We need a driverless carrier for air cargo pallets, to shuttle them between the build-up stations, the racks and the truck docks in our terminal. Our own automation team will build it, ten a year, with local job shops making the parts and our fitters looking after it for years. Cost matters in a middling way: pay for good bought units where they save downtime, but there's no money for tooling.

It carries one ten-foot pallet, 3,175 mm long and either 2,235 or 2,438 mm wide, up to 7,000 kg all in. Our stations stand on both sides of the aisles, so the pallet has to come on and go off sideways, left or right, under its own power. Station rollers are at 508 mm and run at 0.3 m/s; they accept a deck within 10 mm of that height, full or empty. The pallet must never slide off by itself, even with the power gone. The vehicle has to drive lengthwise and sideways, and turn on the spot. Make it at least 1.3 m/s loaded.

It must stay within 8 m long, 3 m wide and 3.8 m high for our doors, and under 6.5 t empty for the floor. That floor is up to 25 mm out of level from one side of a vehicle to the other. Dock doors stand open, so expect blown rain. People walk everywhere, so it has to meet ISO 3691-4. Our charging room has 80 V chargers and a 1 t overhead hoist. I want eight hours of work from a charge, and no vehicle parked while it charges.

**Design reasoning**

**What 508 mm leaves room for**

The pallet and freight weigh 68.7 kN. I budget 5 t for the empty vehicle, but the weights I can add up come nearer 5.75 t, so I size for 12.75 t laden: 125 kN, or 31 kN on each of four wheels.

The transfer height decides the layout. A 406 mm tyre with a steering bearing and a beam over it reaches 600 mm, so no such wheel fits under rollers at 508 mm. Many small wheels would fit, but each would need its own steering to move sideways, and would feel every floor joint. So the pallet rides in a low well between two raised ends. The ends take the wheels, batteries and cabinets. A lifting deck would add a mechanism for a height that never changes.

Two box girders, 130 mm wide and 180 mm deep, join the ends. A plain box of 6 mm webs and 12 mm flanges has I = 26e6 mm⁴ and would sag 12 mm, most of the stations' 20 mm band. A 15 mm strap under the keel and a 15 mm doubler inside the top bring I to 49e6 mm⁴. Half the payload, spread over 3,175 mm of a 4,840 mm span, then bends each girder 6.5 mm, at 28 kN m × 99 mm / I = 56 MPa. With tyres and rocker I expect 10 mm in all, so I build the rollers at 516 mm. They should stand near 512 mm empty and 502 mm laden.

**Moving sideways on a floor that isn't flat**

Differential wheels can't crab. I steer all four wheels through ±95° and drive two, diagonally opposite. Trailing castors look cheaper, but a laden tyre scrubs at about 0.5 × 31 kN × 52 mm = 810 N m. Through a 100 mm trail that is 8 kN of side force per castor, 16 kN for two, and the traction motors give 7.6 kN at their peak. So the castors have no trail, and get the same steering as the drive wheels: a 1 kW servo, 60:1 reducer and an 18-tooth pinion on a 108-tooth slewing ring. That makes 3.2 × 60 × 6 = 1,150 N m before losses, and I rate it at 1,000.

Each drive wheel has a 4.5 kW motor and a 40:1 hub reducer, giving 510 N m rated, or 2.5 kN at the tyre. Rolling at 2% takes 2.5 kN for the whole vehicle, so half of the two wheels' force is left to accelerate. At 72 rpm it runs 1.53 m/s. The 40 N m spring-applied brakes act through the same 40:1: two wheels hold 15.8 kN, which stops the laden vehicle in about 0.95 m once they grip.

Four rigid wheels could leave one hanging on a 25 mm error, and springs would move the deck with the load. Instead the rear wheels share a beam that rocks 1° each way on a 60 mm pin, worth 33 mm across 1,900 mm. Welded lugs deepen this beam to 230 mm at the pin. There 31 kN × 0.95 m gives about 180 MPa in S355, counting the hole but not the boss that fills it.

**Getting the pallet off, and keeping it on**

Seven rows of 159 mm steel rollers and a rubber-covered row at each edge are all driven. Steady running at 5% of the weight takes 3.4 kN; the 2.2 kW gearmotor gives 520 N m / 79.5 mm = 6.5 kN at 36 rpm, which is 0.3 m/s. Duplex chains link row to row, 10.7 kN at rated torque on 16 teeth. The 178 mm edge rollers run on 18 teeth, so their surface speed agrees within 1%. Bought flange bearings carry every shaft, and a coupling slides back to let an end roller out.

The deck brake alone holds a pallet with too little margin: on dry steel rollers, friction of 0.15 gives 10 kN, and an emergency stop while crabbing asks 8.7 kN. So four blades stand at the pallet's edges. Each spindle has two blades half a turn apart, one for each pallet width, and a self-locking worm drive. A 7,000 kg pallet at 0.3 m/s brings 315 J. Two polyurethane buffers take it in 10 mm, at about 32 kN each, and the blow goes into the girder, not the gearmotor.

**Two batteries, because of the hoist**

Eighty volts needs forty lead-acid cells. At 27.7 kg each they weigh 1,108 kg, over the hoist's limit. Two trays of twenty come to 554 kg of cells and about 700 kg each complete. They lift out by hoops, and settle on cones whose 50 mm shanks guide the tray before the 35 mm plug pins enter. Onboard charging would park the vehicle.

**What ten a year asks of the parts**

Castings would need patterns, so the frame is sawn tube and laser-cut plate, mostly S355, bent where that saves a joint, and MAG welded. Welding pulls plates out of flat. The slewing rings' seats are therefore milled, and the bores of the forks and of the rocker pin's lugs cut in line, after welding. Hubs, axles and sleeves are turned. Covers and cabinets are sheet, bent where needed. The wheel bays' guards are clear polycarbonate, so fitters can see the wheels.

Wheel cables rise through the slewing ring's 280 mm bore into a loose loop under the battery, which shares out the turn. Power and signals cross the well in separate steel ducts.

People are watched for by a scanner at each end, 180 mm above the floor, and one each side looking out under the keel. Folding bumpers with contact edges back them up. Two separate stop channels each remove drive torque and drop the brakes.

Assembly starts with the welded and machined frame, on stands. Rocker, slewing rings, forks and wheels go in from below, then stops and gearmotor, rollers and chains, treads and covers, cabinets and mast, and last each end's bumper and battery. A steering servo comes out downward without removing the fork, since its 80 mm pinion passes the 90 mm pilot hole.

**Check against the brief**

- Payload, 7,000 kg: static strength met with the pallet centred, at 56 and 180 MPa of S355's 355; the welds' fatigue, and the tyres' rating under off-centre freight, must be worked out. Not yet met during transfer, and to be tested there. The rocker takes no roll moment until it reaches its stop. If the station took no load until the pallet's centre reached the edge rollers, 68.7 kN × 1.225 m = 84 kN m would exceed the 62 kN × 0.95 m = 59 kN m that the front wheels can balance. The vehicle would then lean on to the rocker's stop, with 62 kN on one front wheel. So each girder needs two powered feet that lock by themselves, set down on the floor before the stops open and sized for at least 68.7 / 2 = 34 kN each, plus what off-centre freight adds. They must bar travel while down, and they add mass, cost and some seconds to each transfer.
- Deck height within 10 mm: 512 and 502 mm expected with the pallet centred. At the edge it is missed if the station takes no load: one girder carrying everything sags 13 mm, at 112 MPa, and a 1° lean drops the edge rollers another 21 mm. A floor 25 mm out tilts them by 25 × 1,225 / 1,900 = 16 mm. The feet have to prevent all three, and make up tyre wear, so their places and stroke must be worked out. To be tested at a station.
- Both pallet widths, either side, 0.3 m/s: met, with blades at 1,143 and 1,230 mm outside half widths of 1,118 and 1,219 mm, and 36 rpm.
- Pallet held without power: met in travel, by the self-locking stops, at 32 kN each against 8.7 kN in all; missed during a transfer. Then one side's stops are open, and only the deck gearmotor's brake holds the pallet, through chains that could break. The outermost steel row on each side needs a spring-applied brake of its own, which also holds the three edge rollers chained to it, with its torque and its place to be worked out; to be tested.
- Lengthwise, sideways, on the spot: met, needing 90° at most of the 95°.
- Speed: met, 1.53 m/s against 1.3.
- Size: met, 6,953 mm over the contact edges, 2,650 mm over screw heads, 3,432 mm to the scanner's top, of 8, 3 and 3.8 m.
- Empty mass under 6.5 t: about 5.75 t estimated, above my own budget and without the feet and the outer rows' brakes, which have to fit in the 0.75 t left; to be weighed.
- Floor 25 mm out: met, 33 mm, while one end stands level; missed if the ends lean opposite ways, 50 mm. The rocker's stops must then leave 31 mm above the beam, not 20.
- Hoist: met, about 700 kg a tray against 1 t.
- Eight hours: to be tested. Eighty percent of 38 kWh allows 3.8 kW on average. Laden at full speed the tyres alone take that, 2.5 kN × 1.53 m/s, so non-stop driving misses it; your duty cycle must be worked out.
- Charging without parking: met by exchange. Each vehicle needs a second pair of trays, and a lead that links a pair in series on one 80 V charger, since each tray is 40 V; neither is in the model yet.
- Rain: gasketed doors, closed cable seals and IP54 louvres; to be tested. The battery lids' air slots lie open, and need a vented hood.
- ISO 3691-4: to be validated on the first vehicle.
- Cost: not costed.

Two more weak spots stay open. The row chains have no tensioners and are replaced when worn, at a slack still to be worked out. The fork plate round a castor's servo passes about 5 mm from the side guard at the end of its turn, so that edge must be cut back, and the gap checked on each vehicle.

The model that follows has neither the feet nor the brakes on the outer rows yet. Both hold up its release: please build no vehicle from it until they are drawn in.

design.py (build123d, millimetres) builds the pieces and their assembly, and ends with product, the parts list, where each made piece names the folder of its shop programs. Its other words: bodies: what moves as one, the first standing still; joins: how the copies of a body hold; joints: a tree, each at 0 in the pose drawn; stops: copies that meet at the end of a range; loops: pins that close a linkage; couples: gears, screws, belts and cables; rolls: how it runs on the floor; cables: drawn only; order: each copy with the way it comes from, and how far; show: about six seconds of the product at work; along: threaded on before the wire is fixed; slings: cloth or cord fast to two bodies; carries: the load of its use; yearly: how many are made in a year; spec: the ratings, loads, sizes and flows of such a product; drives: what moves each axis; tools: tool points with their payload. Part 1 of 6:

FILE: design.py
"""Driverless carrier for ten-foot air cargo pallets: roller deck, two steered drive wheels, two steered castors."""
from functools import cache
from math import acos, asin, atan2, ceil, copysign, cos, degrees, dist, hypot, pi, radians, sin, sqrt, tan

from build123d import *


# x runs across the vehicle, y along it (the mast end is at -y), z up from the floor.
# The two ends, and the two sides, are mostly alike under half a turn: their sizes are given for +y and +x.
UP, DOWN, RIGHT, LEFT, AFT, FORE = (0, 0, 1), (0, 0, -1), (1, 0, 0), (-1, 0, 0), (0, 1, 0), (0, -1, 0)
HERE, HALF_TURN = Location(), Rot(0, 0, 180)
SIDES = (1, -1)
LEAD_IN = 0.5
WELD_PLAY = 0.3  # on the diameter of what is welded into a hole

# ISO metric screws
PITCH = {3: 0.5, 4: 0.7, 5: 0.8, 6: 1, 8: 1.25, 10: 1.5, 12: 1.75, 14: 2, 16: 2}
CLEAR = {3: 3.4, 4: 4.5, 5: 5.5, 6: 6.6, 8: 9, 10: 11, 12: 13.5, 16: 17.5}
CAP_HEAD = {3: 5.5, 4: 7, 5: 8.5, 6: 10, 8: 13, 10: 16, 12: 18, 14: 21, 16: 24}
BUTTON_HEAD = {4: (7.6, 2.2), 5: (9.5, 2.75), 6: (10.5, 3.3), 8: (14, 4.4)}
WELD_NUTS, NUT_HOLE = {4: (9, 3.5), 5: (10, 4), 6: (11, 5)}, {4: 6.1, 5: 7.1, 6: 8.1}  # DIN 929: across flats and height; the hole for its pilot
WASHERS = {5: (5.3, 15, 1.2), 6: (6.4, 18, 1.6), 12: (13, 24, 2.5)}  # ISO 7093 and ISO 7089: bore, outside, thickness
SUNK_HEAD, NIPPLE_THREAD, GLAND_THREAD, GLAND_PITCH = 2.24, 6, 16, 1.5
PANEL_HOLE, PANEL_THREAD = 22.5, 22  # IEC 60947-5-1 button hole

# Side girders
HALF_W, HALF_L = 1320, 2750
GIRDER_W, WEB_T, FLANGE_T, FLANGE_R = 130, 6, 12, 36  # width and walls
KEEL_STRAP = (110, 3760, 15)
SILL_DOUBLER = (104, 2800, 15)  # inside the girder
KEEL_Z, SILL_Z, BAY_Z, DECK_Z = 105, 285, 505, 650
KEEL_Y, WALL_Y = 1930, 2090
KNEE_Y, SILL_Y = KEEL_Y + BAY_Z - KEEL_Z, WALL_Y - (BAY_Z - SILL_Z)  # both slopes rise at 45 degrees
INNER_X, FLANGE_W, GIRDER_X = HALF_W - GIRDER_W, GIRDER_W - 2 * WEB_T, HALF_W - GIRDER_W / 2
END_L = HALF_L - WALL_Y

# Hollow sections: width, height, wall, corner radius
CROSS_TUBE, DUCT_TUBE, AXLE_TUBE = (80, 120, 4, 6), (80, 50, 2, 4), (200, 100, 10, 15)
END_TUBE, POST_TUBE, LEG_TUBE, COLUMN_TUBE = (80, 140, 8, 12), (60, 100, 6, 9), (40, 40, 4, 6), (100, 100, 5, 8)
GUIDE_TUBE, LOW_TUBE, WING_TUBE, DOOR_TUBE = (40, 50, 4, 6), (50, 100, 5, 9), (30, 30, 3, 4), (20, 20, 2, 3)
LIGHT_END_TUBE = (*END_TUBE[:2], 5, 10)  # at the front the axle bearer carries the wheels, and the inner beam only the deck

# Cable holes
DECK_WAY_D, AXLE_WAY_D, CABLE_BORE, SMALL_WAY_D, TOP_WAY_D, GROMMET_WALL, COLUMN_WAY_Z = 100, 60, 50, 40, 15, 3, 150

# Roller deck
TRANSFER_Z = 508  # transfer height of air cargo terminals
SAG = 8  # frame and tyres give 4 under their own weight and 10 more under the rated load: the rollers stand at 512 empty and 502 laden
ROLLER_Z = TRANSFER_Z + SAG
CHAIN_PITCH, STRAND_PITCH, SMALL_TEETH, LARGE_TEETH, DRIVE_TEETH = 19.05, 19.46, 16, 18, 24  # ISO 606 12B-1 and 12B-2
CHAIN_ROLLER, CHAIN_PLATE, CHAIN_W, TOOTH_W = 12.07, 16, 22, 11
ROW_PITCH = 304  # 0.8 under sixteen pitches: a loop of 48 links hangs with 1.6 of slack
ROW_XS = [k * ROW_PITCH for k in range(-3, 4)]
INNER_D, INNER_WALL, EDGE_D, EDGE_TUBE_D, EDGE_WALL = 159, 3.6, 178, 168, 4.5  # inner rollers and walls
ROW_Z, EDGE_X, EDGE_Z = ROLLER_Z - INNER_D / 2, 1225, ROLLER_Z - EDGE_D / 2
RAIL_YS, RAIL_T, RAIL_Z, RAIL_R = (446, 891, 1625), 15, 498, 80
MID_L, END_ROLLER_L, END_ROLLER_Y = 860, 700, (RAIL_YS[1] + RAIL_YS[2]) / 2
SHAFT_D, DISC_T, DISC_INSET = 40, 6, 6  # bright bar, h9
COUPLING_Y, COUPLING_D, COUPLING_L, COUPLING_SCREW, SHAFT_GAP = 755, 63, 150, 38, 4
MID_SHAFT_L, END_SHAFT_YS = 2 * COUPLING_Y - SHAFT_GAP, (COUPLING_Y + SHAFT_GAP / 2, 1752)
MID_EDGE_SHAFT_YS, END_EDGE_SHAFT_YS = (-508, 554), (830, 1734)  # no stub stands out into the pockets
HUB_BORE = SHAFT_D + 0.04  # of sprockets and couplings
KEY, KEY_L, EDGE_KEY_L = (12, 8), 63, 45  # DIN 6885 A; each hub has two, half a turn apart
SEAT_R, KEYWAY_R = SHAFT_D / 2 - 5, SHAFT_D / 2 + 3.3  # DIN 6885: the floors of the shaft's seat and of the hub's keyway
BEARING_BOLTS, BEARING_THREAD, BEARING_FOOT, BEARING_L, COLLAR_D, COLLAR_SCREW = 144, 14, 16, 51, 56, 44  # UCFL 208 unit
SPROCKET_GAP, SPROCKET_L, SPROCKET_SCREW, SPROCKET_HUB = 7, 52, 41, 70
EDGE_SPROCKET_L, EDGE_SPROCKET_SCREW = 35, 23
MID_SPROCKET_Y, END_SPROCKET_Y = (RAIL_YS[k] + RAIL_T / 2 + BEARING_L + SPROCKET_GAP for k in (0, 2))
POCKET_Y, POCKET_MIDDLE = 687, (RAIL_YS[0] + RAIL_YS[1]) / 2
POCKET_X, POCKET_WAY_Z = 1005, 340  # a liner shuts each stop's pocket off from the chains and couplings
DUCT_X, DUCT_L = 1.5 * ROW_PITCH, 3400
TREAD_T, TREAD_SLOT, TREAD_EDGE_X, TREAD_POCKET_X, TREAD_RIB_H = 5, 108, 1167, 1105, 50  # 13 under the rollers' tops
TREAD_XS = [x + ROW_PITCH / 2 for x in [ROW_XS[0] - ROW_PITCH, *ROW_XS]]
GUIDE_Y, GUIDE_MITRE, RAMP = 1612, 60, (68, 4, 46)
STRUT_TUBE, STRUT_XS = (20, 20, 3, 4), [368 * (k - 3.5) for k in range(8)]  # they lead the pallet's thrust from the guide into the end frame
LEDGE, LEDGE_L = (25, 5), 2610  # an angle on the well's wall, that the struts lie on and butt against
GUIDE_SCREW, GUIDE_HOLE = 8, 10  # the wide holes let the struts be pushed home, so that the screws only hold the guide down
HOOD_AT, HOOD_X, HOOD_W, HOOD_LAP, HOOD_TURN = [(1185, y, RAIL_Z) for y in (RAIL_YS[0], -RAIL_YS[1])], 1170, 56, 10, 70  # over the bearings beside the pockets
GUARD_YS, GUARD_X, GUARD_FEET = (-458, -558), 1095, [(x, -574, SILL_Z) for x in (1225, 1285)]  # over the edge roller's chain
DECK_MOTOR_X, DECK_MOTOR_Z = 0.8 * ROW_PITCH, ROW_Z - 0.6 * ROW_PITCH  # one chain's length from the middle row
GEARBOX_Y, GEARBOX, GEARBOX_FOOT, OUTPUT_L = 1760, (200, 170, 224), (180, 20), 80
SHELF_W, SHELF_T, SHELF_CHEEK_T, JACK_L = 220, 10, 12, 55  # jack screws in the cheeks set the chain, and take its pull
SHELF_R = 2.5 * SHELF_T  # inside its bend
TENSION_SLOT = 16  # the gearmotor's travel, to set its chain
GEARBOX_BOLTS = [(x, y, 0) for x in (-70, 70) for y in (-18, 188)]
SHELF_Y, SHELF_Z = RAIL_YS[2] + CROSS_TUBE[0] / 2, DECK_MOTOR_Z - GEARBOX[2] / 2

# Covers along the well
COVER_T, COVER_Z, COVER_LAP, COVER_SCREW_ZS = 3, 410, 10, (300, 357, 400)
SKIN_X = HALF_W - COVER_T
END_COVER_Y, END_COVER_Z, CHEEK_T = 1654, 538, 6
CHEEK_SCREWS = [(1670, 342), (1670, 438), (1909, 355), (1981, 425)]
DOCK_HOLES, DOCK_SLOTS, DOCK_WINDOW, DOCK_Z = (1060, 1268, 1476), ((1020, 52), (1271, 70)), (56, 288, 26), 328
DOCK_YS, DOCK_L, DOCK_X = (-1268, 56, 1170), 480, 1298
SLOT_SCREWS = [(DOCK_SLOTS[1][0] + s * 39, DOCK_Z - 5) for s in SIDES]

# Load stops: x as on the vehicle, y and z from the spindle. They turn about x, so a blade never moves toward the pallet.
STOP_Z, STOP_OPEN, STOP_RANGE = 458, 90, 180  # at 0 the inner blade stands up, at 180 the outer one
BLADE_XS, BLADE_R, BLADE_T, BLADE_W = (1143, 1230), 97, 25, 60  # for IATA bases 88 and 96 inch wide
STOP_HUB_D, JOURNAL_D, STOP_BUSH_D, STOP_LUG_T, STOP_LUG_R = 90, 35, 40, 25, 45
BUFFER_L, STROKE = 40, 12  # each of a side's two gives 10 at 32 kN as 7000 kg run in at 0.3 m/s, and 12 with the deck's drive pushing
MOTOR_LUG_X, STOP_LUG_X = BLADE_XS[0] - 32, HALF_W - STOP_LUG_T
STOP_HUB_XS = (MOTOR_LUG_X + STOP_LUG_T + 0.3, STOP_LUG_X - BUFFER_L)
JOURNAL_OUT = STROKE + 1  # the inner journal stands so far behind its lug, and still fills the bush at the stroke's end
TAIL_D, TAIL_FLAT, TAIL_L = 18, 6, 55  # the spindle's end slides in the gearmotor's hollow shaft
STOP_W, STOP_BASE_T, STOP_CHEEK_T, STOP_CHEEK_Z = 180, 20, 15, -80
STOP_FOOT_Z = SILL_Z + STOP_BASE_T - STOP_Z
STOP_BOLTS = [(x, s * 58, 0) for x in (1222, 1278) for s in SIDES]
PALLET_SENSOR, SENSOR_XS, SENSOR_Z, SENSOR_PITCH = (44, 20, 50), [x - 6 for x in BLADE_XS], -124, 16  # each sees that its blade is clear
BLADE_SWITCH = (26, 88, 40)  # under each blade: it sees that one hanging, 7 away, and so the other one standing

# End frames
DECK_T, WALL_T, HOUSING_Z = 5, 2.5, 1100
BEAM_Z = BAY_Z + END_TUBE[1] / 2
HOUSING_Y, HOUSING_X, SLOT_YS, SLOT_Z = 2150, 1187, (2192, 2432), 705
HOUSING_SCREWS, HOUSING_FEET = [(2170, 675), (2170, 1062)], [(1275, 2480), (1275, 2600)]
STOP_BUTTON = (1275, 2690)
CURTAIN_X, CURTAIN_ZS, CURTAIN_SCREW_ZS = 1245, (570, 1080), (700, 1030)
TYPE_PLATE, PATCH_AT, PATCH = (-1030, 850), (2302, 561), (75, 75, 2)
LEG_Z, PANE_T, FRAME_T = 95, 4, 6
RIB_X, RIB_T, FOOT_BAR = 45, 10, (2200, 30, 8)  # under the end decks
WINDOW_SCREWS = [(2002, 152), (2325, 476), (2728, 470), (2728, 155)]
GUSSET_T, LARGE_GUSSET, SMALL_GUSSET = 6, 395, 220
TAB_XS, TAB_Z, GUARD_XS, GUARD_SCREW = (250, 940), 482, (590, 1266), (1235, 150)
HANGER_X, HANGER_ZS, HANGER_T, HANGER_W, LOW_Z = 560, (190, 230, 300, 465), 8, 50, 55
HANGER_Y = HALF_L - END_TUBE[3] - HANGER_T
SCANNER_Y, SCANNER_ZS, SCANNER_SCREWS = 2580, (140, 380), [(x, z) for x in (-55, 55) for z in (280, 350)]  # it scans 180 above the floor, and so sees a person who lies there (ISO 3691-4)
BRACKET_ZS, BRACKET_SCREWS = (66, SCANNER_ZS[0] - 10), [(s * 45, 100) for s in SIDES]  # its bracket's flange on the low rail's back
FLANK_X, FLANK_Z, FLANK_SCANNER = 1006, 52, (80, 80, 95)  # its back and its lowest point: it looks out under the keel when the vehicle moves sideways
FLANK_WINDOW = (6, 34)  # from its lowest point: all of it lies under the keel strap, and the scan plane 18 under
FENDER_Z, FENDER_L, FLANK_T, FLANK_SET = 48, 84, 5, 8  # the bracket's ends guard the optics; its slots set the plane's height and level
DRAG_STRAP, DRAG_TAIL, DRAG_AT = (25, 3), 80, (45, 60)  # it earths the frame, since the tyres insulate; its screw's x and z on the flank bracket
BEAM_HOLES, BEAM_SCREWS = [(x, z) for x in (-55, 55) for z in (557, 609)], [(-891, 565), (-1134, 565)]
LOW_SCREWS = [(x, LOW_Z + 14) for x in range(-490, 491, 140)]
LINK_UNIT_X, LINK_UNIT_Y, LINK_UNIT_Z, LINK_UNIT = 1262, 2465, 290, (42, 370, 176)

# Wheels, from the foot of the steering axis; +x is outboard
WHEEL_X, WHEEL_Y = 940, 2400  # drive wheels
CASTOR_X, CASTOR_Y = 960, 2440
TYRE_D, CASTOR_D, TYRE_W, RIM_D, BAND_D = 406, 381, 152, 266.7, 283  # press-on tyres for a 10 1/2 inch rim
AXLE_Z, CASTOR_Z = TYRE_D / 2, CASTOR_D / 2  # the castors are steered, and have no trail
FORK_Z, PLATE_T, ARM_X, ARM_W, FORK_R = 401, 20, 84, 240, 184
SEAT_DEPTH, FORK_SEAT_D, MOUNT_SEAT_D = 3, 270, 442  # each ring's seat and pilot are milled after welding
RING_Z, RING_H, RING_STEP, RING_BORE, RACE_D = FORK_Z + PLATE_T - SEAT_DEPTH, 55, 10, 280, 352
MOUNT_Z, MOUNT_W = RING_Z + RING_STEP + RING_H - SEAT_DEPTH, 430
MOUNT_RIB_XS, MOUNT_RIB_T = (-115, 0, 115), 8
INNER_BOLT_R, OUTER_BOLT_R, RING_SINK = 158, 194, 16
MODULE, RING_TEETH, PINION_TEETH, BACKLASH, STEER_RANGE = 4, 108, 18, 0.3, 95
ROOT_R, FIXTURE_HOLES = 1.9, [(-55, 110, 0), (25, 110, 0)]
MESH_R = MODULE * (RING_TEETH + PINION_TEETH) / 2
STEER_ANGLE, ENCODER_ANGLE = {"drive": 135, "castor": 153}, {"drive": 220, "castor": 210}
BLOCK_ANGLES, BLOCK_R, BLOCK_T, BLOCK_W = {"drive": (16, -25), "castor": (31, -36.5)}, 222, 15, 45  # the fork's ears meet them 1 to 3 degrees past the range
PINION_Z, PINION_H, PINION_BORE, KEY_W, KEY_TOP = 428, 40, 30, 8, 18.3  # DIN 6885 keyway
STEER_SPIGOT, STEER_BOLT, STEER_FLANGE_T = 90, 47, 16  # the gearmotor is screwed on from below, and its pinion passes the pilot hole
ENCODER_SPIGOT, ENCODER_SHAFT, ENCODER_BOLT_R = 36, 10, 24  # 58 mm clamping flange
DRUM_D, DRUM_FLANGE_D, DRUM_BOLT_R, DRUM_FLANGE_X, DRUM_FLANGE_T = 210, 256, 119, 50, 14
TRUNNION_D, CARRIER_D, TRUNNION_BOLT_R, SUN_D, HUB_RATIO = 160, 180, 64, 25, 40
PILOT_D, PILOT_L = 90, 40  # a sleeve through each arm carries the reducer, and centres the motor or the brake on it
FLOAT = 3  # each wheel is drawn against one arm, and has this gap at the other
MOTOR_FLANGE, MOTOR_BOLT_R, MOTOR_SPIGOT, MOTOR_L, BRAKE_L = 180, 100, 70, 205, 80
AXLE_D, TAPER_D, TAPER_W, CONE_W, CUP_W = 50, 90, 24.75, 23, 19  # ISO 355 32210
SEAT_Z, SEAL_W, SPACER_D, AXLE_HEAD_D, CAP_D, CAP_T, HUB_HOLE_D = 41, 8, 62, 60, 75, 8, 55
SLEEVE_D = 58  # the largest shoulder that clears a 32210's cage at the cone's small end
END_PLAY, SHIM_T = 0.1, 1  # DIN 988 shims, in steps of 0.05: the bearings' tolerances call for 0.9 to 1.7 of them
ROCKER_L, ROCKER_Z, ROCKER_PIN_D, BOSS_D, BUSH_D, BUSH_L, BUSH_FLANGE, ROCK = 2300, 450, 60, 90, 70, 60, 4, 1
BOSS_BORE, AXLE_THREAD, CONE_THREAD = 66, 28, 18
ROCKER_LUG_L, ROCKER_LUG_T, ROCKER_LUG_DROP = 1440, 10, 80  # the lugs deepen the beam toward its middle
ROCKER_STOP_T = 25  # leaves 20 above each end of the beam
LUG_YS = (WALL_Y + END_TUBE[0], HALF_L - END_TUBE[0] - PLATE_T)
BOSS_L = LUG_YS[1] - LUG_YS[0] - PLATE_T - 2 * BUSH_FLANGE - 1

# Batteries, from the middle of the tray's underside
BATTERY_Y, BATTERY_Z, TRAY_L, TRAY_W, TRAY_H, TRAY_T = 2305, 860, 2480, 400, 455, 3
CELL, CELL_PITCH, CELLS_IN_ROW, POLE_X = (198, 155, 340), 200, 10, 55  # DIN 8 PzS 480
SADDLE_X, SADDLE_W, SADDLE_T, CONE_Y, CONE_D, PLUG_Y = 1130, 180, 6, 120, 30, -20
NOSE_W, NOSE_OUT, NOSE_KNEE, HOOP_W, HOOP_H, HOOP_D, LID_L, LID_H = 205, 75, 240, 320, 125, 25, 2340, 25
CONE_SHANK, CONE_TIP, PLUG_PIN = 50, 30, (16, 35)  # the tray is on the shanks before the pins enter
CONNECTOR_SCREWS, SOCKET_H = [(0, s * 55, 0) for s in SIDES], 70
TRAY_FOOT_X, HOOP_BAR_Z, HOOP_BAR_D = 950, 21, 20
AIR_SLOT = (150, 8)  # 790 cm2 in the lid and as much in the tray, for the charging gas by EN 62485-3
LID_SCREWS = [(x, y) for x in (-1090, 1090) for y in (-120, 120)]

# Cabinets, from the middle of the front's lower edge; +y is inward
CABINET_X, CABINET_W, CABINET_D, CABINET_H, SHEET_T, TOP_T = 187, 1996, 230, 750, 2, 5
CONSOLE_W, CONSOLE_H, CONSOLE_BACK_H = 372, 622, 730
CONSOLE_X = CABINET_X - CABINET_W / 2 - CONSOLE_W / 2 - 2
FOOT_YS, CABINET_FEET, CONSOLE_FEET = (34, CABINET_D + 16), (-748, -374, 374, 748), (-64, 64)
DOOR_W, DOOR_H, DOOR_D, DOOR_GAP, DOOR_Z, DOOR_SWING = 598, 660, 17, 2, 381, 95
DOOR_XS, HINGE_Z, LOCK_X, LOCK_Z = (-653, 75, 675), 190, 226, 296
HATCH_W, HATCH_H, HATCH_X, HATCH_Z, HATCH_HINGE_Z, HATCH_WINDOW = 306, 510, 18, 304, 118, (246, 116, -168)
PANE_LAP, PANE_R, PANE_TAPE_T = 12, 8, 1  # the window sits on foam tape, which lets it swell in the steel door
HINGE_Y, HINGE_SCREW, HINGE_H = -7, 14, 64
REBATE_W, DOOR_LIP = 18, (24, 622)  # the doors shut against a rebate all round; the middle one's lip lies behind its locked neighbour
GASKET, GASKET_INSET = (12, 17), 4  # stuck into each door's pan; the rebate squeezes it by 2
LOCK_HEAD, LOCK_FLATS, LOCK_L, CAM_REACH, CAM_T, CAM_SQUARE = (28, 4), 20, 18, 35, 3, 8  # quarter-turn lock for the 22.5 x 20.1 cut-out
DRIP_STRIP, DRIP_Z = (20, 3), 718
BOSS_SPIGOT, BOSS_H, BACKPLATE_Z, BACKPLATE_H, BACKPLATE_T = 15, 15, 445, 490, 4
BACKPLATE_Y = CABINET_D - SHEET_T - BOSS_H - BACKPLATE_T
DRIVE_PLATE, CONTROL_PLATE = (-653, 550), (420, 1100)  # middle and width
FAN_XS, FAN_Z, FAN_BOLT, ENTRY_XS, ENTRY_Z, ENTRY = (-880, 880), 110, 52.5, (-620, 20, 560), 100, (200, 90)
SIDE_WAY, CONSOLE_WAY_Z, CONSOLE_CABLE_ZS = (130, 130), 86, (14, 0, -14)  # cable holes in the sides, and in the console's back
AIR_D, SIDE_VENT, CONSOLE_VENT_X = 114, (115, 560), 110  # the fans' air leaves by the free side and through the console; each opening has a filter
# Units on the backplates: x, z, width, height, depth
TRACTION_DRIVE, STEERING_DRIVE, FUSE = (-150, 40, 200, 280, 95), (30, 80, 130, 200, 80), (225, 60, 45, 120, 50)
BRANCH_FUSES, PRECHARGE = (60, -175, 150, 60, 50), (225, -110, 45, 90, 28)
CONTACTORS = [(145, 120, 70, 100, 75), (145, -50, 70, 100, 75)]
CONVERTER, LARGE_UNIT, MIDDLE_UNIT, SMALL_UNIT = (-400, 80, 110, 200, 70), (-190, 40, 200, 280, 90), (30, 100, 150, 130, 100), (200, 100, 110, 130, 80)
MONITOR, TERMINALS, BOARD_AT = (450, -75, 120, 110, 80), (0, -190, 760, 40, 45), (390, 90)
PLATE_WINDOWS = [(150, -70, 400, 130), (-420, -100, 180, 90), (-190, 40, 150, 220), (390, 90, 130, 80)]  # lightening, behind and between them
CONTROL_UNITS = (CONVERTER, LARGE_UNIT, MIDDLE_UNIT, SMALL_UNIT, MONITOR, TERMINALS)
BOARD_W, BOARD_H, BOARD_T, BOARD_R, BOARD_INSET, STANDOFF_H = 170, 120, 1.6, 3, 5, 10
BOARD_PLUGS = {"channel A": (-55, 50), "contactor A": (0, 50), "torque off A": (50, 50), "channel B": (-55, -50), "contactor B": (0, -50), "torque off B": (50, -50),
               "brake in": (-72, 0), "brake out": (-14, 0), "stops in": (14, 0), "stops out": (72, 0)}

# On the front cabinet's top, from the middle of its front edge
MAST_AT, MAST_D, MAST_WALL, MAST_Z, MAST_FLANGE_T = (-CABINET_X, 150), 139.7, 4, 3200, 12
MAST_BOLTS = [(x, y, 0) for x in (-115, -88, 88, 115) for y in (-48, 48)]
HAND_HOLE_Z, HAND_HOLE_ANGLE, HAND_HOLE_D, HAND_COVER, MAST_SCREW_Z = 2865, 205, 40, (46, 72), 2772
HEAD_D, HEAD_WALL, HEAD_L, HEAD_SCREW = 152.4, 5.6, 155, 22
NAV_BOLT_R = 58
SCREEN_AT, SCREEN_W, SCREEN_H, SCREEN_BACK, SCREEN_VISOR, SCREEN_FOOT = (-802, 110), 380, 270, 50, 50, 95
DISPLAY, DISPLAY_Z, DISPLAY_SCREWS = (304, 158), 133, [(x, z) for x in (-166, 166) for z in (40, 226)]
STACK_AT, SPOT_AT, BUZZER_AT, POST_AT, TIM_AT = (-257, 34), (20, 75), (-142, 34), (432, 125), (470, 42)
REAR_POST_AT, POST, TOP_SCREW, TOP_BOLTS = (777, 95), (80, 90, 195), 38, [(x, 35, 0) for x in (574, 670)]

# Bumper wings, from the foot of the hinge axis; +y is along the wing
WING_X, WING_Y, TOE_IN, WING_FOLD = 1295, 2797, 7, 30
UPRIGHT_YS, WING_ZS, WING_RAIL_ZS, WING_HINGE_ZS = (33, 458), (55, 1087), (140, 612, 1072), (175, 600, 1020)
BUMPER_POST_ZS, POST_TAB_ZS, POST_TAB_X, POST_TAB_PITCH = (85, 1055), (572, 940), GIRDER_X, 50
WING_STRAIGHT, WING_R, WING_TIP, WING_PANE_T, WING_PANE_ZS, WING_CURVE_Z = 520, 160, 30, 3, (125, 1119), 200
WING_SCREW_ZS, TOP_STRIP_H, LOW_STRIP_H, LOW_STRIP_Z = (355, 865), 94, 60, 75
STRAP_W, STRAP_T, STRAP_SAG = 50, 2, 245
CONTACT_EDGE, CONTACT_EDGE_Z, EDGE_WAY = (18, 24), 102, (1215, 985)
GAS_LUG, GAS_LUG_T, LUG_PLATE, GAS_Y = (890, 2778), 8, (56, 50, 5), 110
SWITCH_AT, SWITCH_L, TURNBUCKLE_L, BUCKLE_EYE, BUCKLE_PIN, EYE_L = (745, 562), 44, 170, 14, 6, 28
GAS_Z = WING_RAIL_ZS[1] + WING_TUBE[1] / 2

# The load
PALLET, PALLET_TRAVEL, PAYLOAD_KG = (2235, 3175, 20), 2500, 7000  # IATA size A, 88 x 125 inch


# ---- Sketches and features ----

def polar(r, angle):
    return r * cos(radians(angle)), r * sin(radians(angle))


def circle_of(r, count, start=0, z=0):
    return [(*polar(r, start + 360 * k / count), z) for k in range(count)]


def shifted(points, x=0, y=0, z=0):
    return [(p[0] + x, p[1] + y, p[2] + z) for p in points]


def facing(point, way):
    return Location(Plane(origin=point, z_dir=way))


def contour(plane, *corners):
    """A polygon; a third number rounds that corner."""
    if sum(a[0] * b[1] - a[1] * b[0] for a, b in zip(corners, corners[1:] + corners[:1])) < 0:
        corners = corners[::-1]
    with BuildSketch(plane) as sketch:
        Polygon(*[c[:2] for c in corners], align=None)
        for u, v, radius in (c for c in corners if len(c) > 2):
            fillet(sketch.vertices().sort_by_distance((u, v, 0))[0], radius)
    return sketch.sketch


def folded(plane, path, t, r):
    """The section of a sheet that lies to the left of path, with bends of inner radius r."""
    ways = [atan2(b[1] - a[1], b[0] - a[0]) for a, b in zip(path, path[1:])]
    near, far = [], []
    for (u, v), before, after in zip(path, ways[:1] + ways, ways + ways[-1:]):
        turn = (after - before + pi) % (2 * pi) - pi
        reach, way = t / cos(turn / 2), before + turn / 2
        near.append((u, v, r + t * (turn > 0)) if turn else (u, v))
        far.append((u - reach * sin(way), v + reach * cos(way), *([r + t * (turn < 0)] if turn else [])))
    return contour(plane, *near, *far[::-1])


def rounded(plane, w, h, r, *centres):
    """Rectangles with round corners."""
    with BuildSketch(plane) as sketch:
        with Locations(*(centres or [(0, 0)])):
            RectangleRounded(w, h, r)
    return sketch.sketch


def hollow(plane, section):
    w, h, wall, r = section
    with BuildSketch(plane) as sketch:
        RectangleRounded(w, h, r)
        RectangleRounded(w - 2 * wall, h - 2 * wall, r - wall, mode=Mode.SUBTRACT)
    return sketch.sketch


def ring(plane, outside, bore):
    with BuildSketch(plane) as sketch:
        Circle(outside / 2)
        Circle(bore / 2, mode=Mode.SUBTRACT)
    return sketch.sketch


def flatted(plane, d, flat):
    """A shaft's section with a flat, that far toward +x from its axis."""
    with BuildSketch(plane) as sketch:
        Circle(d / 2)
        with Locations((flat + d / 2, 0)):
            Rectangle(d, d, mode=Mode.SUBTRACT)
    return sketch.sketch


def eye_plate(plane, left, right, centre, r):
    """A lug from the base line left-right, with flanks tangent to a round end."""
    up = 1 if centre[1] > left[1] else -1
    touch = [Vector(centre) + Vector(polar(r, degrees(atan2(p[1] - centre[1], p[0] - centre[0]) + turn * acos(r / dist(p, centre)))))
             for p, turn in ((left, -up), (right, up))]
    with BuildSketch(plane) as sketch:
        with BuildLine():
            Polyline(touch[0], left, right, touch[1])
            ThreePointArc(touch[1], (centre[0], centre[1] + up * r), touch[0])
        make_face()
    return sketch.sketch


def gear(plane, teeth):
    """Involute teeth of 20 degrees, the first one on +x."""
    pitch_r = MODULE * teeth / 2
    base_r, tip_r, root_r = pitch_r * cos(radians(20)), pitch_r + MODULE, pitch_r - 1.25 * MODULE
    involute = lambda r: tan(acos(base_r / r)) - acos(base_r / r)
    half = lambda r: degrees((pi * MODULE / 2 - BACKLASH) / (2 * pitch_r) + involute(pitch_r) - involute(max(r, base_r)))
    low = max(base_r, root_r)
    radii = [low + (tip_r - low) * k / 5 for k in range(6)]
    edges = []
    for at in (360 * k / teeth for k in range(teeth)):
        for side in SIDES:
            edges.append(Edge.make_spline([Vector(polar(r, at + side * half(r))) for r in radii]))
            if low > root_r:
                edges.append(Edge.make_line(polar(root_r, at + side * half(low)), polar(low, at + side * half(low))))
        edges.append(Edge.make_line(polar(tip_r, at - half(tip_r)), polar(tip_r, at + half(tip_r))))
        edges.append(Edge.make_line(polar(root_r, at + half(low)), polar(root_r, at + 360 / teeth - half(low))))
    face = Face(Wire.combine(edges)[0])
    if low > root_r:
        face = face.fillet_2d(ROOT_R, [v for v in face.vertices() if hypot(v.X, v.Y) < root_r + 0.01])
    return plane * face


def block(xs, ys, zs, mode=Mode.ADD):
    """A box between limits; one number stands for plus and minus that much."""
    spans = [sorted(s) if isinstance(s, tuple) else (-s, s) for s in (xs, ys, zs)]
    with Locations(tuple(s[0] for s in spans)):
        Box(*(s[1] - s[0] for s in spans), align=(Align.MIN,) * 3, mode=mode)


def stud(points, way, d, length, mode=Mode.ADD):
    with Locations(*[facing(p, way) for p in points]):
        Cylinder(d / 2, length, align=(Align.CENTER, Align.CENTER, Align.MIN), mode=mode)


def holes(points, way, d, depth):
    stud(points, way, d, depth, Mode.SUBTRACT)


def blind_threads(points, way, size, depth):
    holes(points, way, size, depth)
    holes(points, way, size - PITCH[size], depth + 3 * PITCH[size])


def sunk_holes(points, way, size, depth):
    """For ISO 10642 heads."""
    holes(points, way, CLEAR[size], depth)
    top, bottom = SUNK_HEAD * size / 2, CLEAR[size] / 2
    with Locations(*[facing(p, way) for p in points]):
        Cone(top, bottom, top - bottom, align=(Align.CENTER, Align.CENTER, Align.MIN), mode=Mode.SUBTRACT)


def turned(*profile):
    """Revolves (diameter, z) points about z."""
    revolve(contour(Plane.XZ, *[(p[0] / 2, *p[1:]) for p in profile]), Axis.Z)


def threads(points, way, size, depth, male=False, pitch=None):
    return [{"male": male, "d": size, "pitch": pitch or PITCH[size], "from": list(p), "to": list(Vector(p) + Vector(way) * depth)} for p in points]


ORIGIN = [(0, 0, 0)]
INNER_BOLTS, OUTER_BOLTS = circle_of(INNER_BOLT_R, 8, 22.5), circle_of(OUTER_BOLT_R, 8, 22.5)
TRUNNION_BOLTS, MOTOR_BOLTS, DRUM_BOLTS = circle_of(TRUNNION_BOLT_R, 8, 22.5), circle_of(MOTOR_BOLT_R, 4, 45), circle_of(DRUM_BOLT_R, 8)
STEER_AT, ENCODER_AT = ({kind: polar(MESH_R, angle) for kind, angle in angles.items()} for angles in (STEER_ANGLE, ENCODER_ANGLE))
STEER_BOLTS, ENCODER_BOLTS = [(x * STEER_BOLT, y * STEER_BOLT, 0) for x in SIDES for y in SIDES], circle_of(ENCODER_BOLT_R, 3, ENCODER_ANGLE["drive"])
NAV_BOLTS = circle_of(NAV_BOLT_R, 3, 90)
BOARD_SCREWS = [(x * (BOARD_W / 2 - BOARD_INSET), y * (BOARD_H / 2 - BOARD_INSET), 0) for x in SIDES for y in SIDES]


# ---- Welded chassis ----

PATCH_SCREWS = [(0, s * (PATCH[0] / 2 - 8), t * (PATCH[1] / 2 - 8)) for s in SIDES for t in SIDES]


def girder_web(outer):
    half = [(KEEL_Y, KEEL_Z, FLANGE_R + FLANGE_T), (KNEE_Y, BAY_Z, FLANGE_R), (HALF_L, BAY_Z), (HALF_L, DECK_Z),
            (WALL_Y, DECK_Z), (WALL_Y, BAY_Z), (SILL_Y, SILL_Z, FLANGE_R)]
    with BuildPart() as web:
        extrude(contour(Plane.YZ, *half, *[(-c[0], *c[1:]) for c in half[::-1]]), WEB_T)
        if outer:
            holes([p for s in SIDES for p in shifted(PATCH_SCREWS, 0, s * PATCH_AT[0], PATCH_AT[1])], RIGHT, 4, WEB_T)
    return web.part


@cache
def make_girder_web():
    return girder_web(False)


@cache
def make_outer_girder_web():
    return girder_web(True)


@cache
def make_keel_flange():
    half = [(KEEL_Y, KEEL_Z), (KNEE_Y, BAY_Z), (HALF_L - FLANGE_T, BAY_Z)]
    with BuildPart() as flange:
        extrude(folded(Plane.YZ, [(-y, z) for y, z in half[::-1]] + half, FLANGE_T, FLANGE_R), FLANGE_W / 2, both=True)
    return flange.part


@cache
def make_keel_strap():
    w, length, t = KEEL_STRAP
    with BuildPart() as strap:
        extrude(rounded(Plane.XY, w, length, 30), -t)
    return strap.part


def dock_screws(y):
    return [(DOCK_X, y + s * (DOCK_L / 2 + 10), SILL_Z) for s in SIDES]


@cache
def make_sill_flange():
    with BuildPart() as flange:
        extrude(folded(Plane.YZ, [(WALL_Y, BAY_Z), (SILL_Y, SILL_Z), (-SILL_Y, SILL_Z), (-WALL_Y, BAY_Z)], FLANGE_T, FLANGE_R), FLANGE_W / 2, both=True)
        for s in SIDES:
            holes(shifted(STOP_BOLTS, -GIRDER_X, s * POCKET_Y, SILL_Z), DOWN, CLEAR[16], FLANGE_T)
        for y in DOCK_YS:
            holes(shifted(dock_screws(y), -GIRDER_X), DOWN, 6, FLANGE_T)
        holes(shifted(GUARD_FEET, -GIRDER_X), DOWN, 6, FLANGE_T)
    return flange.part


@cache
def make_sill_doubler():
    w, length, t = SILL_DOUBLER
    with BuildPart() as doubler:
        extrude(rounded(Plane.XY, w, length, 30), -t)
        for s in SIDES:
            holes(shifted(STOP_BOLTS, -GIRDER_X, s * POCKET_Y), DOWN, 16, t)
    return doubler.part


@cache
def make_girder_riser():
    with BuildPart() as riser:
        block(FLANGE_W / 2, (0, FLANGE_T), (0, DECK_Z - FLANGE_T - BAY_Z))
    return riser.part


@cache
def make_girder_cap():
    with BuildPart() as cap:
        block(FLANGE_W / 2, (0, FLANGE_T), (0, DECK_Z - FLANGE_T - BAY_Z))
        holes([(0, 0, POST_TAB_ZS[0] - BAY_Z + s * POST_TAB_PITCH / 2) for s in SIDES], AFT, 6, FLANGE_T)
    return cap.part


@cache
def make_girder_top():
    with BuildPart() as top:
        block(FLANGE_W / 2, (0, END_L), (-FLANGE_T, 0))
        holes([(s * (x - GIRDER_X), y - WALL_Y, 0) for x, y in HOUSING_FEET for s in SIDES], DOWN, 6, FLANGE_T)
    return top.part


@cache
def make_girder_patch():
    with BuildPart() as patch:
        extrude(rounded(Plane.YZ, *PATCH[:2], 3), PATCH[2])
        holes(PATCH_SCREWS, RIGHT, CLEAR[4], PATCH[2])
    return patch.part


@cache
def make_cross_member():
    with BuildPart() as member:
        extrude(hollow(Plane.YZ, CROSS_TUBE), INNER_X, both=True)
    return member.part


@cache
def make_cable_duct():
    with BuildPart() as duct:
        extrude(hollow(Plane.XZ, DUCT_TUBE), DUCT_L / 2, both=True)
    return duct.part


def roller_rail(screw, screw_xs):
    """screw, screw_xs: the size and the places of the threads in its top edge."""
    top, axes = RAIL_Z - SILL_Z, [(x, ROW_Z - SILL_Z) for x in ROW_XS] + [(s * EDGE_X, EDGE_Z - SILL_Z) for s in SIDES]
    with BuildPart() as rail:
        with BuildSketch(Plane.XZ):
            add(contour(Plane.XY, (-SKIN_X, 0), (SKIN_X, 0), (SKIN_X, top, RAIL_R), (-SKIN_X, top, RAIL_R)))
            with Locations(*[(x, z + 100) for x, z in axes]):
                SlotCenterToCenter(200, SHAFT_D + 6, rotation=90, mode=Mode.SUBTRACT)  # the shafts drop in from above
            with Locations((-DUCT_X, 0), (DUCT_X, 0)):
                RectangleRounded(DUCT_TUBE[0] + 6, 2 * DUCT_TUBE[1] + 6, 5, mode=Mode.SUBTRACT)
            with Locations(*[(x, 60) for x in TREAD_XS[1:-1] if abs(abs(x) - DUCT_X) > 1]):
                SlotOverall(220, 70, mode=Mode.SUBTRACT)  # lightening and cable ways
            with Locations(*[(s * (POCKET_X + 90), 60) for s in SIDES]):
                SlotOverall(160, 70, mode=Mode.SUBTRACT)  # these end short of the pockets' back walls
            with Locations(*[(x, 146) for x in TREAD_XS]):
                RectangleRounded(104, 66, 20, mode=Mode.SUBTRACT)
        extrude(amount=RAIL_T / 2, both=True)
        holes([(x + s * BEARING_BOLTS / 2, -RAIL_T / 2, z) for x, z in axes for s in SIDES], AFT, BEARING_THREAD, RAIL_T)
        blind_threads([(x, 0, top) for x in screw_xs], DOWN, screw, 16)
        for s in SIDES:
            blind_threads([(s * SKIN_X, 0, z - SILL_Z) for z in COVER_SCREW_ZS], (-s, 0, 0), 6, 12)
    return rail.part


@cache
def make_roller_rail():
    return roller_rail(6, (*TREAD_XS, HOOD_AT[0][0], -HOOD_AT[0][0]))


@cache
def make_end_rail():
    return roller_rail(GUIDE_SCREW, TREAD_XS)


@cache
def make_cheek_frame():
    y, top = END_COVER_Y + 2, END_COVER_Z - 2 * COVER_T - 2
    corners = [(y, SILL_Z), (SILL_Y, SILL_Z, FLANGE_R), (WALL_Y - 5, BAY_Z - 5), (WALL_Y - 5, top), (y, top)]
    with BuildPart() as frame:
        extrude(contour(Plane.YZ, *[(c[0] - END_COVER_Y, c[1] - SILL_Z, *c[2:]) for c in corners]), CHEEK_T / 2, both=True)
        holes([(-CHEEK_T / 2, y - END_COVER_Y, z - SILL_Z) for y, z in CHEEK_SCREWS], RIGHT, 6, CHEEK_T)
        extrude(contour(Plane.YZ, (40, 35, 15), (170, 35, 15), (345, 210, 15), (40, 210, 15)), CHEEK_T / 2, both=True, mode=Mode.SUBTRACT)  # lightening
    return frame.part


SHELF_L, SHELF_H = GEARBOX_Y + GEARBOX[1] + 45 - SHELF_Y, SILL_Z - SHELF_Z - 15
JACKS = [(0, GEARBOX_Y - SHELF_Y + y, GEARBOX_FOOT[1] / 2) for x, y, _ in GEARBOX_BOLTS if x > 0]


@cache
def make_motor_shelf():
    with BuildPart() as shelf:
        extrude(folded(Plane.YZ, [(0, SHELF_H), (0, -SHELF_T), (SHELF_L, -SHELF_T)], SHELF_T, SHELF_R), SHELF_W / 2, both=True)
        with BuildSketch():
            with Locations(*shifted(GEARBOX_BOLTS, y=GEARBOX_Y - SHELF_Y)):
                SlotCenterToCenter(TENSION_SLOT, CLEAR[12])
        extrude(amount=-SHELF_T, mode=Mode.SUBTRACT)
    return shelf.part


@cache
def make_shelf_cheek():
    """Stands along the shelf's edge, under the chain and the motor, and grips the cross member's side and underside."""
    under, back = SILL_Z - CROSS_TUBE[1] - SHELF_Z, CROSS_TUBE[3] - CROSS_TUBE[0]
    with BuildPart() as cheek:
        extrude(contour(Plane.YZ, (back, under), (0, under), (0, SHELF_H), (16, SHELF_H), (16, 78, 18), (80, 78, 20), (125, 28, 30), (SHELF_L, 28, 5),
                        (SHELF_L, -20, 5), (115, -45, 50), (-25, -45, 30), (back, 0, 10)), SHELF_CHEEK_T / 2, both=True)
        holes(shifted(JACKS, -SHELF_CHEEK_T / 2), RIGHT, 12, SHELF_CHEEK_T)
    return cheek.part


def inner_beam(section):
    with BuildPart() as beam:
        extrude(hollow(Plane.YZ, section), INNER_X, both=True)
    return beam.part


@cache
def make_inner_beam():
    return inner_beam(END_TUBE)


@cache
def make_front_inner_beam():
    return inner_beam(LIGHT_END_TUBE)


FOOT_XS = [CABINET_X + x for x in CABINET_FEET] + [CONSOLE_X + x for x in CONSOLE_FEET]


def switch_screws(side):
    return [(side * SWITCH_AT[0], HALF_L, SWITCH_AT[1] + s * 27) for s in SIDES]


@cache
def make_end_beam():
    w, h, wall, _ = END_TUBE
    with BuildPart() as beam:
        extrude(hollow(Plane.YZ, END_TUBE), INNER_X, both=True)
        holes([(x, w / 2 - FOOT_YS[0], h / 2) for x in {s * x for x in FOOT_XS for s in SIDES}], DOWN, 8, wall)
        holes([(x, w / 2, z - BEAM_Z) for x, z in BEAM_HOLES], FORE, 8, wall)
        holes([(x, w / 2, z - BEAM_Z) for x, z in BEAM_SCREWS], FORE, 6, wall)
        holes(shifted(switch_screws(1) + switch_screws(-1), y=w / 2 - HALF_L, z=-BEAM_Z), FORE, 5, wall)
        holes([(s * SWITCH_AT[0], w / 2, SWITCH_AT[1] - BEAM_Z) for s in SIDES], FORE, TOP_WAY_D, w)  # cable way
    return beam.part


PLUG_SCREWS = shifted(CONNECTOR_SCREWS, -SADDLE_X, BATTERY_Y + PLUG_Y, DECK_Z)
DECK_WAY_Y, SCANNER_WAY, SWITCH_WAY = 2235, (-130, 2610), (SWITCH_AT[0], 2610)  # cable ways
DECK_WAYS = [(WHEEL_X, WHEEL_Y, 0), (DUCT_X, DECK_WAY_Y, 0), (-DUCT_X, DECK_WAY_Y, 0)]
SMALL_WAYS = [(*SCANNER_WAY, 0), (*SWITCH_WAY, 0), (-SWITCH_WAY[0], SWITCH_WAY[1], 0), (-CASTOR_X, CASTOR_Y, 0)]
AXLE_WAYS = [(WHEEL_X, 0, 0), (-CASTOR_X, CASTOR_Y - WHEEL_Y, 0)]


def end_deck(hand):
    """hand: which way from the middle the cabinet stands."""
    with BuildPart() as deck:
        block(INNER_X, (0, END_L), (-DECK_T, 0))
        holes([(hand * x, END_L - y, 0) for x in FOOT_XS for y in FOOT_YS], DOWN, CLEAR[8], DECK_T)
        holes(shifted(PLUG_SCREWS, y=-WALL_Y, z=-DECK_Z), DOWN, 5, DECK_T)
        holes(shifted(DECK_WAYS, y=-WALL_Y), DOWN, DECK_WAY_D, DECK_T)
        holes(shifted(SMALL_WAYS, y=-WALL_Y), DOWN, SMALL_WAY_D, DECK_T)
    return deck.part


@cache
def make_front_deck():
    return end_deck(-1)


@cache
def make_rear_deck():
    return end_deck(1)


@cache
def make_foot_bar():
    length, w, t = FOOT_BAR
    with BuildPart() as bar:
        block(length / 2, w / 2, (-t, 0))
        holes([(x, 0, 0) for x in FOOT_XS], DOWN, 8, t)
    return bar.part


@cache
def make_column_rib():
    """Carries the mast's column from the deck into the two beams; notched for the foot bar."""
    near, far, notch = WHEEL_Y + AXLE_TUBE[0] / 2, HALF_L - END_TUBE[0], HALF_L - FOOT_YS[1] + FOOT_BAR[1] / 2 + 5
    with BuildPart() as rib:
        extrude(contour(Plane.YZ, *[(y - far, z) for y, z in ((near, -120), (far, -120), (far, 0), (notch, 0), (notch, -12), (near, -12))]), RIB_T / 2, both=True)
    return rib.part


@cache
def make_cover_ledge():
    """From its heel."""
    leg, t = LEDGE
    with BuildPart() as ledge:
        extrude(contour(Plane.YZ, (0, 0), (leg, 0), (leg, t), (t, t), (t, leg), (0, leg)), LEDGE_L / 2, both=True)
    return ledge.part


@cache
def make_axle_bearer():
    with BuildPart() as bearer:
        extrude(hollow(Plane.YZ, AXLE_TUBE), INNER_X, both=True)
        holes(shifted(AXLE_WAYS, z=AXLE_TUBE[1] / 2), DOWN, AXLE_WAY_D, AXLE_TUBE[1])
    return bearer.part


MOUNT_FIXTURE_HOLES = circle_of(135, 4, 45)


@cache
def make_mount_plate():
    with BuildPart() as plate:
        extrude(rounded(Plane.XY, MOUNT_W + 22, MOUNT_W, 50, (11, 0)), PLATE_T)
        extrude(ring(Plane.XY, MOUNT_SEAT_D, RACE_D), SEAT_DEPTH, mode=Mode.SUBTRACT)
        holes(OUTER_BOLTS, UP, 16, PLATE_T)
        holes(MOUNT_FIXTURE_HOLES, UP, CLEAR[6], PLATE_T)
        holes(ORIGIN, UP, 200, PLATE_T)
    return plate.part


def mount_rib(overhang):
    """From the foot of the axle tube's side; sniped for its corner."""
    length, h, r = overhang - 8, AXLE_TUBE[1] - AXLE_TUBE[3], AXLE_TUBE[3]
    with BuildPart() as rib:
        extrude(contour(Plane.YZ, (r, 0), (length, 0), (length, r), (r, h), (0, h), (0, r)), MOUNT_RIB_T / 2, both=True)
    return rib.part


@cache
def make_drive_rib():
    return mount_rib((MOUNT_W - AXLE_TUBE[0]) / 2)


@cache
def make_castor_rib():
    return mount_rib((MOUNT_W - AXLE_TUBE[0]) / 2 + CASTOR_Y - WHEEL_Y)

@cache
def make_steering_block():
    with BuildPart() as stop:
        block((0, BLOCK_T), BLOCK_W / 2, (FORK_Z + 2 - MOUNT_Z, 0))
    return stop.part


@cache
def make_corner_post():
    with BuildPart() as post:
        extrude(hollow(Plane.XY, POST_TUBE), HOUSING_Z - DECK_Z - 8)
        for s in SIDES:
            holes([(s * POST_TUBE[0] / 2, y - WALL_Y - POST_TUBE[1] / 2, z - DECK_Z) for y, z in HOUSING_SCREWS], (-s, 0, 0), 6, POST_TUBE[2])
    return post.part


@cache
def make_well_wall():
    low, top, flat = BAY_Z + 10 - DECK_Z, HOUSING_Z - DECK_Z, HALF_W - 4 * WALL_T
    lap = HOUSING_Y - WALL_Y - 2
    with BuildPart() as wall:
        extrude(folded(Plane.XY.offset(2), [(-HALF_W, lap), (-HALF_W, -WALL_T), (HALF_W, -WALL_T), (HALF_W, lap)], WALL_T, WALL_T), top - 12)
        extrude(folded(Plane.YZ, [(0, low), (0, top + 2), (-25, top + 2)], WALL_T, WALL_T), flat, both=True)
        holes([(s * CURTAIN_X, 0, z - DECK_Z) for s in SIDES for z in CURTAIN_SCREW_ZS], FORE, CLEAR[5], WALL_T)
        holes([(s * (CURTAIN_X - 5), 0, 110) for s in SIDES], FORE, TOP_WAY_D, WALL_T)
    return wall.part


@cache
def make_battery_saddle():
    h, half = BATTERY_Z - DECK_Z, TRAY_W / 2 - 20
    with BuildPart() as saddle:
        extrude(folded(Plane.YZ, [(half, 0), (half, h), (-half, h), (-half, 0)], SADDLE_T, 8), SADDLE_W / 2, both=True)
        extrude(rounded(Plane.XY.offset(h), 120, 140, 10, (0, PLUG_Y)), -SADDLE_T, mode=Mode.SUBTRACT)
        extrude(rounded(Plane.XZ, 100, 120, 20, (0, 100)), half, both=True, mode=Mode.SUBTRACT)  # lets the air reach the cabinets' filters
        holes([(0, CONE_Y, h)], DOWN, CLEAR[10], SADDLE_T)
    return saddle.part


@cache
def make_locating_cone():
    with BuildPart() as cone:
        turned((0, 0), (CONE_D - 1, 0), (CONE_D, 0.5), (CONE_D, CONE_SHANK), (10, CONE_SHANK + CONE_TIP), (0, CONE_SHANK + CONE_TIP))
        blind_threads(ORIGIN, UP, 10, CONE_THREAD)
    return cone.part


@cache
def make_corner_leg():
    with BuildPart() as leg:
        extrude(hollow(Plane.XY, LEG_TUBE), BAY_Z - LEG_Z)
        holes([(-LEG_TUBE[0] / 2, y - HALF_L + LEG_TUBE[1] / 2, z - LEG_Z) for y, z in WINDOW_SCREWS[2:]], RIGHT, CLEAR[8], LEG_TUBE[0])  # clear the screws' tips
    return leg.part


BAY_SILL_L = HALF_L - LEG_TUBE[1] - KEEL_Y - 40


@cache
def make_bay_sill():
    with BuildPart() as sill:
        extrude(hollow(Plane.XZ, LEG_TUBE), BAY_SILL_L)
    return sill.part


def in_bay(corners):
    """Corners of the wheel bay's side opening, from its outer top corner."""
    return [(c[0] - HALF_L, c[1] - BAY_Z, *c[2:]) for c in corners]


@cache
def make_window_frame():
    bar, leg = 45, 58
    with BuildPart() as frame:
        extrude(contour(Plane.YZ, *in_bay([(KEEL_Y + 20, KEEL_Z + 20), (KNEE_Y, BAY_Z, FLANGE_R), (HALF_L, BAY_Z), (HALF_L, LEG_Z), (HALF_L - leg, LEG_Z),
                                           (HALF_L - leg, BAY_Z - bar), (KNEE_Y + 15, BAY_Z - bar), (KEEL_Y + 65, KEEL_Z + 5), (KEEL_Y + 20, KEEL_Z + 5)])), FRAME_T / 2, both=True)
        holes([(-FRAME_T / 2, *c) for c in in_bay(WINDOW_SCREWS)], RIGHT, 6, FRAME_T)
    return frame.part


LEG_X = HALF_W - PANE_T - FRAME_T - LEG_TUBE[0]


def gusset(size):
    with BuildPart() as plate:
        extrude(contour(Plane.XZ, (0, 0), (0, size), (-20, size), (-size, 35), (-size, 0)), GUSSET_T / 2, both=True)
        holes([(GUARD_SCREW[0] - LEG_X, -GUSSET_T / 2, GUARD_SCREW[1] - LEG_Z)], AFT, 6, GUSSET_T)
    return plate.part


@cache
def make_large_gusset():
    return gusset(LARGE_GUSSET)


@cache
def make_small_gusset():
    return gusset(SMALL_GUSSET)


@cache
def make_guard_tab():
    with BuildPart() as tab:
        extrude(rounded(Plane.XZ, 44, 70, 3, (0, 13)), -PANE_T)
        holes(ORIGIN, AFT, CLEAR[6], PANE_T)
    return tab.part


@cache
def make_rail_hanger():
    with BuildPart() as hanger:
        block(HANGER_W / 2, (0, HANGER_T), (HANGER_ZS[0] - 30 - BAY_Z, 0))
        holes([(0, 0, z - BAY_Z) for z in HANGER_ZS], AFT, 8, HANGER_T)
    return hanger.part


@cache
def make_spring_lug():
    with BuildPart() as lug:
        extrude(eye_plate(Plane.XY, *[(x, HALF_L + LUG_PLATE[2] - GAS_LUG[1]) for x in (-22, 22)], (0, 0), 14), GAS_LUG_T, dir=DOWN)
        holes(ORIGIN, DOWN, CLEAR[6], GAS_LUG_T)
    return lug.part


@cache
def make_lug_plate():
    with BuildPart() as plate:
        extrude(rounded(Plane.XZ, *LUG_PLATE[:2], 4), -LUG_PLATE[2])
    return plate.part


LINK_WAY = 95
LINK_SCREWS = [(0, s * (LINK_UNIT[1] / 2 - 15), t * (LINK_UNIT[2] / 2 - 15)) for s in SIDES for t in SIDES]


@cache
def make_link_plate():
    corners = [(2170, 190), (2690, 190), (2690, BAY_Z), (KNEE_Y + 30, BAY_Z), (2170, 320)]
    with BuildPart() as plate:
        extrude(contour(Plane.YZ, *[(y - LINK_UNIT_Y, z - LINK_UNIT_Z) for y, z in corners]), -FRAME_T)
        holes(LINK_SCREWS, LEFT, 6, FRAME_T)
        holes([(0, LINK_WAY, 0)], LEFT, 20, FRAME_T)  # cable way
    return plate.part


COLUMN_H = CABINET_H - TOP_T - PLATE_T


@cache
def make_mast_column():
    with BuildPart() as column:
        extrude(hollow(Plane.XY, COLUMN_TUBE), COLUMN_H)
        holes([(COLUMN_TUBE[0] / 2, 0, COLUMN_WAY_Z)], LEFT, SMALL_WAY_D, COLUMN_TUBE[2])
    return column.part


@cache
def make_column_cap():
    with BuildPart() as cap:
        extrude(rounded(Plane.XY, 270, 124, 10), PLATE_T)
        holes(MAST_BOLTS, UP, 12, PLATE_T)
        holes(ORIGIN, UP, 60, PLATE_T)
    return cap.part


# ---- Rocker ----

@cache
def make_rocker_beam():
    with BuildPart() as beam:
        extrude(hollow(Plane.YZ, AXLE_TUBE), ROCKER_L / 2, both=True)
        holes(shifted(AXLE_WAYS, z=AXLE_TUBE[1] / 2), DOWN, AXLE_WAY_D, AXLE_TUBE[1])
    return beam.part


@cache
def make_rocker_stop():
    with BuildPart() as stop:
        extrude(rounded(Plane.XY, 80, 80, 5), -ROCKER_STOP_T)
    return stop.part


@cache
def make_chassis_lug():
    """The two are welded on a spacing mandrel, and then bored in line."""
    top = DECK_Z - DECK_T - 20 - ROCKER_Z
    with BuildPart() as lug:
        extrude(eye_plate(Plane.XY, (-110, top), (110, top), (0, 0), 65), PLATE_T, dir=UP)
        holes(ORIGIN, UP, ROCKER_PIN_D, PLATE_T)
        holes(FIXTURE_HOLES, UP, CLEAR[6], PLATE_T)
    return lug.part


@cache
def make_rocker_lug():
    half, under = ROCKER_LUG_L / 2, MOUNT_Z + PLATE_T - ROCKER_Z
    side = [(90, -ROCKER_LUG_DROP, 300), (half, under + 20, 15), (half, under + AXLE_TUBE[1] - 20, 15)]
    with BuildPart() as lug:
        extrude(contour(Plane.XY, *side, *[(-c[0], *c[1:]) for c in side[::-1]]), ROCKER_LUG_T)
        holes(ORIGIN, UP, BOSS_D + WELD_PLAY, ROCKER_LUG_T)
    return lug.part


@cache
def make_rocker_boss():
    with BuildPart() as boss:
        turned((BUSH_D + 2, 0), (BOSS_D, 0), (BOSS_D, BOSS_L), (BUSH_D + 2, BOSS_L), (BUSH_D, BOSS_L - 1), (BUSH_D, BOSS_L - BUSH_L), (BOSS_BORE, BOSS_L - BUSH_L),
               (BOSS_BORE, BUSH_L), (BUSH_D, BUSH_L), (BUSH_D, 1))
        holes([(0, 0, BOSS_L / 2)], RIGHT, NIPPLE_THREAD, BOSS_D / 2)
    return boss.part


@cache
def make_rocker_bush():
    d, bore, deep = BUSH_D + 0.1, ROCKER_PIN_D + 0.12, BUSH_L - 2  # pressing closes the bore by 0.1
    with BuildPart() as bush:
        turned((bore, -deep), (d - 2, -deep), (d, 1 - deep), (d, 0), (BOSS_D - 4, 0), (BOSS_D - 4, BUSH_FLANGE), (bore + 2, BUSH_FLANGE), (bore, BUSH_FLANGE - 1))
    return bush.part


ROCKER_PIN_L = LUG_YS[1] + PLATE_T - LUG_YS[0]


@cache
def make_rocker_pin():
    d, length = ROCKER_PIN_D - 0.05, ROCKER_PIN_L - 0.5
    with BuildPart() as pin:
        turned((0, CAP_T), (CAP_D - 2, CAP_T), (CAP_D, CAP_T - 1), (CAP_D, 0), (d, 0), (d, 2 - length), (d - 4, -length), (0, -length))
        blind_threads([(0, 0, -length)], UP, 16, AXLE_THREAD)
    return pin.part


@cache
def make_axle_cap():
    with BuildPart() as cap:
        extrude(ring(Plane.XY, CAP_D, CLEAR[16]), CAP_T)
    return cap.part


# ---- Steered drive units ----

@cache
def make_steering_ring_outer():
    with BuildPart() as outer:
        extrude(gear(Plane.XY, RING_TEETH), RING_H, dir=UP)
        holes(ORIGIN, UP, RACE_D + 0.1, RING_H)
        with Locations(*[facing(p, DOWN) for p in OUTER_BOLTS]):
            CounterBoreHole(CLEAR[16] / 2, 13, RING_SINK, RING_H)
    return outer.part


@cache
def make_slewing_inner():
    with BuildPart() as inner:
        extrude(ring(Plane.XY, RACE_D, RING_BORE), RING_H)
        holes(INNER_BOLTS, UP, 16, 30)
    return inner.part


CABLE_SLOT_X = ARM_X + PLATE_T + 16


def steering_plate(kind):
    steer, encoder = STEER_AT[kind], ENCODER_AT[kind]
    with BuildPart() as plate:
        with BuildSketch():
            Circle(FORK_R)
            with Locations(steer):
                RectangleRounded(128, 128, 20)
            with Locations(Location(polar(MESH_R - 50, STEER_ANGLE[kind]), STEER_ANGLE[kind])):
                Rectangle(110, 120)
            with Locations(Location(polar(MESH_R - 50, ENCODER_ANGLE[kind]), ENCODER_ANGLE[kind])):
                SlotCenterToCenter(100, 90)
            RectangleRounded(TYRE_W + 8, 170, 10, mode=Mode.SUBTRACT)  # clears the tyre's crown
            with Locations((-CABLE_SLOT_X - 2, 0), (CABLE_SLOT_X + 2, 0)):
                RectangleRounded(30, 72, 12, mode=Mode.SUBTRACT)
        extrude(amount=PLATE_T)
        extrude(ring(Plane.XY.offset(PLATE_T), RACE_D + 0.1, FORK_SEAT_D), -SEAT_DEPTH, mode=Mode.SUBTRACT)
        holes(INNER_BOLTS, UP, CLEAR[16], PLATE_T)
        holes(FIXTURE_HOLES, UP, CLEAR[6], PLATE_T)
        holes([(*steer, 0)], UP, STEER_SPIGOT, PLATE_T)
        holes(shifted(STEER_BOLTS, *steer), UP, 8, PLATE_T)
        holes([(*encoder, 0)], UP, ENCODER_SPIGOT, PLATE_T)
        holes(shifted(ENCODER_BOLTS, *encoder), UP, CLEAR[4], PLATE_T)
    return plate.part


@cache
def make_fork_plate():
    return steering_plate("drive")
